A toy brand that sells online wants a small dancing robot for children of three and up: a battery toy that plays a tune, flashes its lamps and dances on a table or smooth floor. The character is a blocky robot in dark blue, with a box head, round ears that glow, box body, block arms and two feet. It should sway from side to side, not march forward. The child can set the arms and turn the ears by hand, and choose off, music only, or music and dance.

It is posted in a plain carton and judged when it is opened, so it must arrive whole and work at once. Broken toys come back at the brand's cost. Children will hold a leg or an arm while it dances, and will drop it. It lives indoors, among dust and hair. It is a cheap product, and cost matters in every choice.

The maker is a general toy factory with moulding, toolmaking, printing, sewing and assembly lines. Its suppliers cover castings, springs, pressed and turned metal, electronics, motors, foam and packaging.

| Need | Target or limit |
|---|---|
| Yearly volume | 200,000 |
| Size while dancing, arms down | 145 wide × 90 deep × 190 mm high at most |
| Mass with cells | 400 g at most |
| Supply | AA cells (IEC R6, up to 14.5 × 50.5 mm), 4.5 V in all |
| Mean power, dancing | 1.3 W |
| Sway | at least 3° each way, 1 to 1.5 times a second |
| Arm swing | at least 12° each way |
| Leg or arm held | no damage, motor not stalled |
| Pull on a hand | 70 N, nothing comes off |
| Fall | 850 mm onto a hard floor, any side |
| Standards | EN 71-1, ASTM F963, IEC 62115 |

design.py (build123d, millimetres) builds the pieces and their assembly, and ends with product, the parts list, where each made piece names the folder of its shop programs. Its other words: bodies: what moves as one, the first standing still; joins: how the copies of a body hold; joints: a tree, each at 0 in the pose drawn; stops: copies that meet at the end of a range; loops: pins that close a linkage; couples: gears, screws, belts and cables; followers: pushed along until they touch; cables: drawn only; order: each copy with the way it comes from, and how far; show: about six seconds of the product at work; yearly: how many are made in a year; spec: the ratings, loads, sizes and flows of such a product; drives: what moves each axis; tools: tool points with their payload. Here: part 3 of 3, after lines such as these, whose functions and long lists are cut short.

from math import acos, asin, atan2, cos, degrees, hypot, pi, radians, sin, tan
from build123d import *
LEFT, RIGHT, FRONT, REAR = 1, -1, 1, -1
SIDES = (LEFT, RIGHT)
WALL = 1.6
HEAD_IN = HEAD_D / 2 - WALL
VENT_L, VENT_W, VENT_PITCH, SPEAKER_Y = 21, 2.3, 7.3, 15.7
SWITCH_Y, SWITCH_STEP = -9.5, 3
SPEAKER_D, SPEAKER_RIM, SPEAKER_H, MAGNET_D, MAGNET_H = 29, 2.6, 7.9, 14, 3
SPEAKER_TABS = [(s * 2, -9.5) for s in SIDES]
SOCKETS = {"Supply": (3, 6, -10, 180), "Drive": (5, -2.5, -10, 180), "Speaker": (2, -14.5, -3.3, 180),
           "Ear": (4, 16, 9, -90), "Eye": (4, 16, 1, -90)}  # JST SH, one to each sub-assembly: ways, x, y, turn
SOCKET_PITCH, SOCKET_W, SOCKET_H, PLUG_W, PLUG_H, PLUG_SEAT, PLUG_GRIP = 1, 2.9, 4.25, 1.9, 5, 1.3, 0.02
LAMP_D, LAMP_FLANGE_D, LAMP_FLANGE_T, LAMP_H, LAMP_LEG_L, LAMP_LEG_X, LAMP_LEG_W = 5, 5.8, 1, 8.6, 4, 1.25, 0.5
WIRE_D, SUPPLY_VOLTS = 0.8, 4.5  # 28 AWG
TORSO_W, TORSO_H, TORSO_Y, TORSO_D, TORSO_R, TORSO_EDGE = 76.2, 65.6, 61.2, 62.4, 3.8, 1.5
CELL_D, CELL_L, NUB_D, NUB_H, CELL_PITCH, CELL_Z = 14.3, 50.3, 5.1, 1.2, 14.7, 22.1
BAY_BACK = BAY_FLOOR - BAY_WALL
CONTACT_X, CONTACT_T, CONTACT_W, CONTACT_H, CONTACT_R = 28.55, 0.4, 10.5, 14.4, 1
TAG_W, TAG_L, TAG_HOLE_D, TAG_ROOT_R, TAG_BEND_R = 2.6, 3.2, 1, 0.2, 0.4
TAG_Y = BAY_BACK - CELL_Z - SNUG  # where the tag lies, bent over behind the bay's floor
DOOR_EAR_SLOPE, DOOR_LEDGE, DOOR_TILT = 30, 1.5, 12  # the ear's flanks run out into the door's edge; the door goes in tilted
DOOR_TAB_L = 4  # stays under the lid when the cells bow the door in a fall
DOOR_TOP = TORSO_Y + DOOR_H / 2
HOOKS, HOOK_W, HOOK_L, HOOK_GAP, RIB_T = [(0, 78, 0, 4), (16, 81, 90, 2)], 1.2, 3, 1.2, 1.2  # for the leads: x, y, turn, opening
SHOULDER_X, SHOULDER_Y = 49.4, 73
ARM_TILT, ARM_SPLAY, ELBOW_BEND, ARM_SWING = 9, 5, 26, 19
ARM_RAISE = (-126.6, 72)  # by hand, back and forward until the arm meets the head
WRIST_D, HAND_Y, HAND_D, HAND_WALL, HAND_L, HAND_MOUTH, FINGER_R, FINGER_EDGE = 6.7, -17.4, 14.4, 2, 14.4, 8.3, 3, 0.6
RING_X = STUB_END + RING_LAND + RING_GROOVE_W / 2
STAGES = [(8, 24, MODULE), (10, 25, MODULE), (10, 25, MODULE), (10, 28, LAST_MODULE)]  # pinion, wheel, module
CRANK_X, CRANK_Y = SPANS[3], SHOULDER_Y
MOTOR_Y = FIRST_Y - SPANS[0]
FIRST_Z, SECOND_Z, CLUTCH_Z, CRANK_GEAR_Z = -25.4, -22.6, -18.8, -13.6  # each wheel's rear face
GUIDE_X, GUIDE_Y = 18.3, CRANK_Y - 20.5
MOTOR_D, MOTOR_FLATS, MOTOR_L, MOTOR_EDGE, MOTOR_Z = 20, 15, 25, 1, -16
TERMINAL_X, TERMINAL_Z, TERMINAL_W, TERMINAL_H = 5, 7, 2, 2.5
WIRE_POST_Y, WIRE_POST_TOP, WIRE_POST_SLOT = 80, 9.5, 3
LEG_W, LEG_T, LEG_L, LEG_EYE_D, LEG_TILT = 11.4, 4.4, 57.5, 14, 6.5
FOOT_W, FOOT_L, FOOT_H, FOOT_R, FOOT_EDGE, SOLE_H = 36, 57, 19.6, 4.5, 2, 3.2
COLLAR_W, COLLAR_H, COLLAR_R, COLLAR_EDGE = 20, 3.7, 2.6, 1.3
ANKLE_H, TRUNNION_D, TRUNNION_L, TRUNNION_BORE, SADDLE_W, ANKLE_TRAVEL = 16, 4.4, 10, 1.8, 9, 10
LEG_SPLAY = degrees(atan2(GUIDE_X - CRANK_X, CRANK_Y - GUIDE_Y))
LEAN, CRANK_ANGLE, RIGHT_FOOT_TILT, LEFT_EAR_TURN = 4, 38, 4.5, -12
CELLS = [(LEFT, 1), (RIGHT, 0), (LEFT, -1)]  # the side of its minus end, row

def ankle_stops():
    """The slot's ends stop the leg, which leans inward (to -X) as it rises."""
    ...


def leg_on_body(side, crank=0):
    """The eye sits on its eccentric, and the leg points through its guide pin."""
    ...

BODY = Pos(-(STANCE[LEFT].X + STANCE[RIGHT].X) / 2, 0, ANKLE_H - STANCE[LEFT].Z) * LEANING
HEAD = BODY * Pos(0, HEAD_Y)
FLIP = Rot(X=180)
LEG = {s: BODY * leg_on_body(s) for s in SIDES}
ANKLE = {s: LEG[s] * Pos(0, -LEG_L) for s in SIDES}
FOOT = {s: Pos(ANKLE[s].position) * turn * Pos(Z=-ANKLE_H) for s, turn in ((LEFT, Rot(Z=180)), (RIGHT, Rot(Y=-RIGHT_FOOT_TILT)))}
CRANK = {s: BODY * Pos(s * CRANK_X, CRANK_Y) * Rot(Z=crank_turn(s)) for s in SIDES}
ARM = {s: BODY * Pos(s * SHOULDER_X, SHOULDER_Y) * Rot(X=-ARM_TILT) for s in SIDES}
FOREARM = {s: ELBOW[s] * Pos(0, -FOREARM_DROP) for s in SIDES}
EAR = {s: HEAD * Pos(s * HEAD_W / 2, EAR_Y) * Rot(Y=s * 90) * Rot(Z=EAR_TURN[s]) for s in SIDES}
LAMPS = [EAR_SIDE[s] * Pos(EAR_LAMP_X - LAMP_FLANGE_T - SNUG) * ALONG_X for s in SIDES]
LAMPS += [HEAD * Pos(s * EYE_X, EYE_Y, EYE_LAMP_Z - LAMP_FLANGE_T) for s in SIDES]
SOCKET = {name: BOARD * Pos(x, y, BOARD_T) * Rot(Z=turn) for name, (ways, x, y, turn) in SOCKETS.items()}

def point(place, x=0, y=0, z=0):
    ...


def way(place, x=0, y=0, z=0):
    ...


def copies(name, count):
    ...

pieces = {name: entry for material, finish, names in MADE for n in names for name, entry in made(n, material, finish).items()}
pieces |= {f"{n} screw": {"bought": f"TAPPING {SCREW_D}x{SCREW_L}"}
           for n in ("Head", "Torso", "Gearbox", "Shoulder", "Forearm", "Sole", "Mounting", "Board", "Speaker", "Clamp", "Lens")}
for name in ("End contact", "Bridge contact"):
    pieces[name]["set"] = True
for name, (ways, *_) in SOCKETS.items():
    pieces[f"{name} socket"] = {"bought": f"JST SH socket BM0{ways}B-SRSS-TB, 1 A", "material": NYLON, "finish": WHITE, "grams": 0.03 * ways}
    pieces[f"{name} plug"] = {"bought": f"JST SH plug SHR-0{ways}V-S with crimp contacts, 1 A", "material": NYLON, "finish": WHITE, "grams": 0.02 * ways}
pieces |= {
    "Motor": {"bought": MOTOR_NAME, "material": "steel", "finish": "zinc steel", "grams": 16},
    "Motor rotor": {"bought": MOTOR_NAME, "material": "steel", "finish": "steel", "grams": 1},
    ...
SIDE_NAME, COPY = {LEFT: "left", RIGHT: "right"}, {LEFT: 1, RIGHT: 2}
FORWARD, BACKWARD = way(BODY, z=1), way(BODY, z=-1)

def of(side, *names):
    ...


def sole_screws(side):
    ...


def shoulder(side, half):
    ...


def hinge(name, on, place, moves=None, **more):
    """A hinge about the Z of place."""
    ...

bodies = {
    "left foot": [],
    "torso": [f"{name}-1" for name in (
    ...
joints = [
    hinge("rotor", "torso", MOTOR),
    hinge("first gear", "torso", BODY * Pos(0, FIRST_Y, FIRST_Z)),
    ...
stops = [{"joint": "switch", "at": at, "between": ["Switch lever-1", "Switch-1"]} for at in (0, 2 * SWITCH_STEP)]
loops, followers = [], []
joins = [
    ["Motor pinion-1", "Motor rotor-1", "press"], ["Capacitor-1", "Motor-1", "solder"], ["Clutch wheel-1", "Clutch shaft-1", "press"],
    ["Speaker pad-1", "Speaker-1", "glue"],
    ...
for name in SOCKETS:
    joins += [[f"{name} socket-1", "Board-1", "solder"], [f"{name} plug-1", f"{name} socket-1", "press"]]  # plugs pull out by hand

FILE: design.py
for s, side in SIDE_NAME.items():
    bodies[f"{side} crank"] = of(s, "Crank gear", "Crankshaft", "Eccentric")
    bodies[f"{side} leg"] = of(s, "Leg")
    bodies[f"{side} foot"] = of(s, "Foot shell", "Sole") + sole_screws(s)
    bodies[f"{side} shoulder"] = of(s, "Shoulder lever")
    bodies[f"{side} arm"] = [shoulder(s, "rear"), shoulder(s, "front")] + of(
        s, "Shoulder stub", "Friction ring", "Shoulder screw", "Elbow", "Forearm rear", "Forearm front", "Forearm screw", "Hand")
    bodies[f"{side} ear"] = of(s, "Ear cap", "Ear hub")
    # The leg's lean over its foot, from the middle of the collar's slot
    lean = degrees(asin(-Vector(way(LEG[s], y=1)).dot(Vector(way(FOOT[s], x=1))))) - LEG_SPLAY
    ankle_range = [round(s * -lean + end * ANKLE_TRAVEL, 2) for end in (-1, 1)]
    shoulder_axis = ARM[s] * Pos(s * (RING_X - SHOULDER_X), 0) * Rot(Y=-90)
    joints += [
        hinge(f"{side} crank", "torso", CRANK[s] * Pos(Z=CRANK_GEAR_Z)),
        hinge(f"{side} leg", f"{side} crank", LEG[s]),  # lifts 3 mm and swings 4.2 degrees each way
        hinge(f"{side} ankle", f"{side} leg", ANKLE[s] * FLIP, f"{side} foot", range=ankle_range, holds_by="load", lifted=True),
        hinge(f"{side} shoulder", "torso", shoulder_axis, range=[-ARM_SWING, ARM_SWING]),  # the crank's stroke and the fork's play
        hinge(f"{side} arm", f"{side} shoulder", shoulder_axis, range=list(ARM_RAISE), holds_by=of(s, "Friction ring", "Shoulder lever")),
        hinge(f"{side} ear", "torso", EAR[s], holds_by=of(s, "Ear pad", "Ear hub")),
    ]
    stops += [{"joint": f"{side} ankle", "at": at, "between": of(s, "Foot shell", "Leg")} for at in ankle_range]
    stops += [{"joint": f"{side} arm", "at": at, "between": of(s, piece) + [head]}
              for at, piece, head in zip(ARM_RAISE, ("Forearm rear", "Hand"), ("Head rear-1", "Head front-1"))]
    loops += [
        {"between": [f"{side} leg", "torso"], "type": "slot", "at": point(BODY, s * GUIDE_X, GUIDE_Y), "axis": FORWARD, "along": way(LEG[s], y=1)},
    ]
    followers += [{"joint": f"{side} shoulder", "between": of(s, "Shoulder lever", "Eccentric"), "pushed": True}]
    joins += [[*of(s, a, b), "press"] for a, b in (("Crank gear", "Crankshaft"), ("Eccentric", "Crankshaft"))]
    joins += [[*of(s, "Guide pin"), "Gearbox front-1", "press"], [*of(s, "Ear cap", "Ear hub"), "glue"]]
    joins += [[*of(s, name), "Head rear-1", "glue"] for name in ("LED", "Ear pad")]

RATIOS = [wheel / pinion for pinion, wheel, _ in STAGES]
couples = [
    {"follows": "clutch", "drive": "right crank", "ratio": -RATIOS[3], "between": ["Clutch pinion-1", "Crank gear-2"]},
    {"follows": "left crank", "drive": "clutch", "ratio": -1 / RATIOS[3], "between": ["Crank gear-1", "Clutch pinion-1"]},
    {"follows": "second gear", "drive": "clutch", "ratio": -RATIOS[2], "between": ["Second gear-1", "Clutch wheel-1"]},
    {"follows": "first gear", "drive": "second gear", "ratio": -RATIOS[1], "between": ["First gear-1", "Second gear-1"]},
    {"follows": "rotor", "drive": "first gear", "ratio": -RATIOS[0], "between": ["Motor pinion-1", "First gear-1"]},
]


def stop(place, at, heading):
    return ["torso", point(place, *at), way(place, *heading)]


def lead(colour, socket, pin, *stops):
    x = (pin - (SOCKETS[socket][0] + 1) / 2) * SOCKET_PITCH
    return {"d": WIRE_D, "finish": f"{colour} plastic", "through": [stop(SOCKET[socket], (x, 0, PLUG_SEAT + PLUG_H), (0, 0, 1)), *stops]}


def torso_lead(colour, socket, pin, x, z, *stops):
    """In a slack arch over to the notch in the torso's top, and down behind the battery bay."""
    return lead(colour, socket, pin, stop(BODY, (x, 112, z - 12), (0, 0, 1)), stop(BODY, (x, 94, z), DOWN), *stops)


def motor_lead(colour, pin, side):
    """Through the gearbox's slotted post, so that it stays with the gearbox when the chest is lifted."""
    x, z = side * WIRE_D / 2, WIRE_POST_TOP - WIRE_POST_SLOT / 2
    return torso_lead(colour, "Drive", pin, x - 2, z + 0.5, *[stop(BODY, (x, WIRE_POST_Y + s * 2, z), DOWN) for s in SIDES],
                      *[stop(BODY, (side * TERMINAL_X, TERMINAL_Y + above, TERMINAL_Z), DOWN) for above in (5, 0)])


def lamp_lead(socket, pin, lamp, *stops):
    """The leads of one plug lie side by side along their way."""
    beside = (pin - 2.5) * SOCKET_PITCH
    return lead("yellow" if pin % 2 else "black", socket, pin, *[stop(HEAD, (x, y - beside / 2, z + beside), heading) for (x, y, z), heading in stops],
                stop(LAMPS[lamp], ((1 if pin % 2 else -1) * LAMP_LEG_X, 0, -LAMP_LEG_L), (0, 0, 1)))


DOWN, LEAD_Z = (0, -1, 0), BAY_BACK - HOOK_GAP / 2
TAG_X, TAG_Z = CONTACT_X - CONTACT_T - TAG_BEND_R - TAG_L + TAG_W / 2, CELL_Z + TAG_Y - CONTACT_T - WIRE_D / 2
TERMINAL_Y = MOTOR_Y + MOTOR_FLATS / 2 + TERMINAL_H
# The eyes' leads are over 150 long, so that the face can lie beside the open head while its plug goes in or comes out
SERVICE_LOOP = [((22, -8, 4), (0.6, 0.5, 0.6)), ((27, 12, 10), (0, 1, 0)), ((0, 27, 10), (-1, 0, 0)), ((-27, 8, 8), DOWN), ((-10, -12, 8), (1, 0, 0))]

# Each sub-assembly is soldered to its own leads on the bench, and these end in a keyed plug of their own: two ways for the
#   speaker, three for the supply, five for the drive (on its outer contacts). Only ears and eyes are alike, pin for pin.
# Supply: three AA cells, 4.5 V, 0.8 A at most, by the red and black leads to the supply plug; then a diode against reversed
#   cells and a 1 A resettable fuse, which leave 4 V. Switch at O breaks the battery line, which is the only stop;
#   I feeds the chip's rail (0.35 A at the tune's peaks); II also feeds the motor's (0.11 A, and 0.46 A as it starts).
# Motor: transistor Q1 (1.5 A) with flyback diode, by the orange and blue leads of the drive plug; 100 nF on its terminals.
# Speaker: transistor Q2 and 4.7 ohm, by the white leads. Four LEDs: the chip, 220 ohm each, by the yellow and black leads
#   of the ear plug and the eye plug. No lead crosses a joint.
# Plugs bear 1 A and leads 1.4 A. There are no brakes, encoders or sensors.
cables = [
    torso_lead("black", "Supply", 1, 3, LEAD_Z, *[stop(BODY, (HOOKS[1][0] + s * HOOK_L, HOOKS[1][1], LEAD_Z), (1, 0, 0)) for s in (-1, 1)],
               stop(BODY, (TAG_X, TORSO_Y + CELL_PITCH, TAG_Z), DOWN)),
    torso_lead("red", "Supply", 3, 1, LEAD_Z, *[stop(BODY, (0, HOOKS[0][1] + s * HOOK_L, LEAD_Z), DOWN) for s in SIDES],
               stop(BODY, (-11, 62, LEAD_Z), (-1, -1, 0)), stop(BODY, (-TAG_X, TORSO_Y - CELL_PITCH, TAG_Z), DOWN)),
    motor_lead("orange", 1, LEFT),
    motor_lead("blue", 5, RIGHT),
    *[lead("white", "Speaker", k + 1, stop(HEAD, (x - 7, -3, -9), (0.6, 1, 0)), stop(HEAD, (x, SPEAKER_Y + y, -22), (0, 0, -1)),
           stop(HEAD, (x, SPEAKER_Y + y, SPEAKER_H - MAGNET_H - HEAD_IN), (0, 0, -1))) for k, (x, y) in enumerate(SPEAKER_TABS)],
    *[lamp_lead("Ear", pin, 0, ((22, 4, -4), (0.8, 0, 0.6))) for pin in (1, 2)],
    *[lamp_lead("Ear", pin, 1, ((0, 6, -4), (-1, 0, 0))) for pin in (3, 4)],
    *[lamp_lead("Eye", pin, 2, *SERVICE_LOOP, ((14, -2, 14), (0.7, 0.7, 0.3))) for pin in (1, 2)],
    *[lamp_lead("Eye", pin, 3, *SERVICE_LOOP, ((0, -2, 12), (0, 1, 0)), ((-14, 7, 14), (-1, 0, 0.2))) for pin in (3, 4)],
]


def put(names, heading=None, travel=20, **more):
    step = {"put": [names] if isinstance(names, str) else names, **more}
    return step | {"from": heading, "travel": travel} if heading else step


def group(name, *steps):
    return {"group": name, "steps": list(steps)}


def leg_steps(s):
    """The eye is led up through the foot's collar; then, leaning forward, through the torso's floor, and is swung back over the crankshaft."""
    up, above = Vector(way(LEG[s], y=1)), LEG_L - FOOT_H - COLLAR_H + ANKLE_H - LEG_EYE_D / 2
    eye = (FOOT[s].inverse() * LEG[s] * Pos(0, -above)).position
    floor = LEG[s] * Pos(0, TORSO_Y - TORSO_H / 2 + WALL - CRANK_Y)
    return [
        group(f"{SIDE_NAME[s]} leg", put(of(s, "Foot shell")),
              put(of(s, "Leg"), path=[list(-above * up), way(FOOT[s], x=sum(ankle_stops()) / 2 - eye.X), way(FOOT[s], z=-40)]),
              put(of(s, "Sole"), way(FOOT[s], z=-1)), put(sole_screws(s), way(FOOT[s], z=-1))),
        put(f"@{SIDE_NAME[s]} leg", turn={"at": point(floor), "axis": way(floor, x=1), "angle": LEG_TILT}, path=[way(floor * Rot(X=LEG_TILT), y=-60)]),
        put(of(s, "Guide pin"), FORWARD, 45), put(of(s, "Eccentric"), FORWARD, 45),
    ]


def arm_steps(s):
    """The lever lies in its cradle while the arm is pushed in. The O-ring, 11.5 across, passes clear through the wall's 12.2."""
    return [
        group(f"{SIDE_NAME[s]} stub", put(of(s, "Shoulder stub")), put(of(s, "Friction ring"), way(BODY, x=-s), 12)),
        group(f"{SIDE_NAME[s]} forearm", put(of(s, "Forearm front")), put(of(s, "Hand", "Elbow"), way(FOREARM[s], z=-1)),
              put(of(s, "Forearm rear"), way(FOREARM[s], z=-1)), put(of(s, "Forearm screw"), way(FOREARM[s], z=-1))),
        group(f"{SIDE_NAME[s]} arm", put(shoulder(s, "front")), put(f"@{SIDE_NAME[s]} forearm", way(ARM[s], z=-1), 50),
              put(f"@{SIDE_NAME[s]} stub", way(ARM[s], z=-1)), put(shoulder(s, "rear"), way(ARM[s], z=-1)), put(of(s, "Shoulder screw"), way(ARM[s], z=-1))),
        put(of(s, "Shoulder lever"), FORWARD, 40), put(f"@{SIDE_NAME[s]} arm", way(BODY, x=s), 25),
    ]


def ear_steps(s):
    return [
        group(f"{SIDE_NAME[s]} ear", put(of(s, "Ear hub")), put(of(s, "Ear cap"), way(EAR[s], z=1))),
        put(f"@{SIDE_NAME[s]} ear", FORWARD, 50),
    ]


order = [
    group("clutch", put("Clutch shaft-1"), put("Clutch spring-1", BACKWARD, 30), put("Clutch pinion-1", BACKWARD, 30), put("Clutch wheel-1", BACKWARD, 30)),
    *[group(f"{SIDE_NAME[s]} crank", put(of(s, "Crankshaft")), put(of(s, "Crank gear"), BACKWARD)) for s in SIDES],
    group("motor", put(["Motor-1", "Motor rotor-1"]), put("Motor pinion-1", BACKWARD), put("Capacitor-1", way(BODY, y=1))),
    group("gearbox", put("Gearbox rear-1"), put(["First pin-1", "Second pin-1"], FORWARD), put("First gear-1", FORWARD), put("Second gear-1", FORWARD),
          put("@clutch", FORWARD, 25), put("@left crank", FORWARD, 25), put("@right crank", FORWARD, 25),
          put("Gearbox front-1", FORWARD, 30), put(copies("Gearbox screw", 3), BACKWARD),
          put("@motor", FORWARD, 40), put("Motor clamp-1", FORWARD), put("Clamp screw-1", FORWARD)),
    put("Torso rear-1"), put("@gearbox", FORWARD, 60), put(copies("Mounting screw", 4), FORWARD, 60),
    *leg_steps(LEFT), *leg_steps(RIGHT), *arm_steps(LEFT), *arm_steps(RIGHT),
    *[group(f"contact {k + 1}", put(plate), put(f"Cell spring-{k + 1}", way(BODY, x=-CELLS[k][0]), 10))
      for k, plate in enumerate(("End contact-1", "Bridge contact-1", "Bridge contact-2"))],
    group("chest", put("Torso front-1"), *[put(f"@contact {k + 1}", FORWARD, 25) for k in range(3)], put("End contact-2", FORWARD, 25)),
    put("@chest", FORWARD, 40), put(copies("Torso screw", 2), BACKWARD, 55),
    group("board", put("Board-1"), put([f"{name} socket-1" for name in SOCKETS], FORWARD), put(["Switch-1", "Switch lever-1"], BACKWARD)),
    group("back of head", put("Head rear-1"), put("Speaker-1", FORWARD, 50), put("Speaker pad-1", FORWARD, 45), put("Speaker clamp-1", FORWARD, 45),
          put(copies("Speaker screw", 2), FORWARD, 50), put("Slider-1", FORWARD, 50), put("@board", FORWARD, 50),
          put(copies("Board screw", 2), FORWARD, 45), put(copies("Ear pad", 2), FORWARD, 45), put(["LED-1", "LED-2"], FORWARD, 25),
          put(["Speaker plug-1", "Ear plug-1"], FORWARD, 50)),
    group("face", put("Head front-1"), put("Face lens-1", BACKWARD, 45), put(copies("Lens screw", 4), BACKWARD, 45), put(["LED-3", "LED-4"], BACKWARD, 45)),
    put("@back of head", BACKWARD, 60), *ear_steps(LEFT), *ear_steps(RIGHT), put(["Supply plug-1", "Drive plug-1", "Eye plug-1"], FORWARD, 60),
    put("@face", FORWARD, 45), put(copies("Head screw", 4), BACKWARD, 70),
    put(copies("Cell", 3), FORWARD, 30), put("Retaining washer-1", FORWARD),
    put("Battery door-1", turn={"at": point(BODY, 0, DOOR_TOP, TORSO_D / 2), "axis": way(BODY, x=-1), "angle": DOOR_TILT},
        path=[way(BODY * Rot(X=-DOOR_TILT), y=-DOOR_TAB_L - 0.3), way(BODY, z=15)]),
    put("Door screw-1", FORWARD),  # it threads itself through the washer, which then lies loose on its waist
]


def dance(crank):
    """With both soles flat on the floor, the legs' lift rocks the body."""
    legs = {s: leg_on_body(s, crank) for s in SIDES}
    span = (legs[LEFT] * Pos(0, -LEG_L)).position - (legs[RIGHT] * Pos(0, -LEG_L)).position
    rock = LEAN - degrees(atan2(span.Y, span.X))
    swing = {s: legs[s].orientation.Z - leg_on_body(s).orientation.Z for s in SIDES}
    move = {"right crank": crank, "left ankle": rock + swing[LEFT], "right ankle": rock + swing[RIGHT] - RIGHT_FOOT_TILT}
    return {"move": {name: round(value, 2) for name, value in move.items()}, "seconds": 0.11, "steady": True}


product = {
    "name": "Dancing cube robot",
    "yearly": 200000,
    "pieces": pieces,
    "bodies": bodies,
    "joins": joins,
    "joints": joints,
    "stops": stops,
    "loops": loops,
    "couples": couples,
    "followers": followers,
    # 0.48 mN m at 3700 rpm, through 52.5 : 1 at 65 %. The peak is where the greased clutch lets go (friction 0.1);
    # run dry (0.25) it lets go at 0.058 N m, and the motor stalls at 0.07 on spent cells.
    "drives": [{"joint": "right crank", "by": ["Motor-1", "Motor rotor-1"], "rated": 0.016, "peak": 0.032, "speed": 420, "brake": False}],
    "tools": [{"on": f"Hand-{COPY[s]}", "at": point(FOREARM[s], y=HAND_Y), "payload_kg": 0} for s in SIDES],
    "cables": cables,
    "order": order,
    "show": [
        {"move": {"left ear": 90, "right ear": -90, "left arm": 25, "right arm": 25, "switch": 2 * SWITCH_STEP}, "seconds": 0.7},
        {"move": {"switch": 0}, "seconds": 0.4},
        {"light": True, "seconds": 0.4},
        *[dance(45 * k) for k in range(1, 41)],
    ],
    "spec": {"size": [128, 79, 171], "grams": 298, "volts": SUPPLY_VOLTS, "watts": 1.3},
}
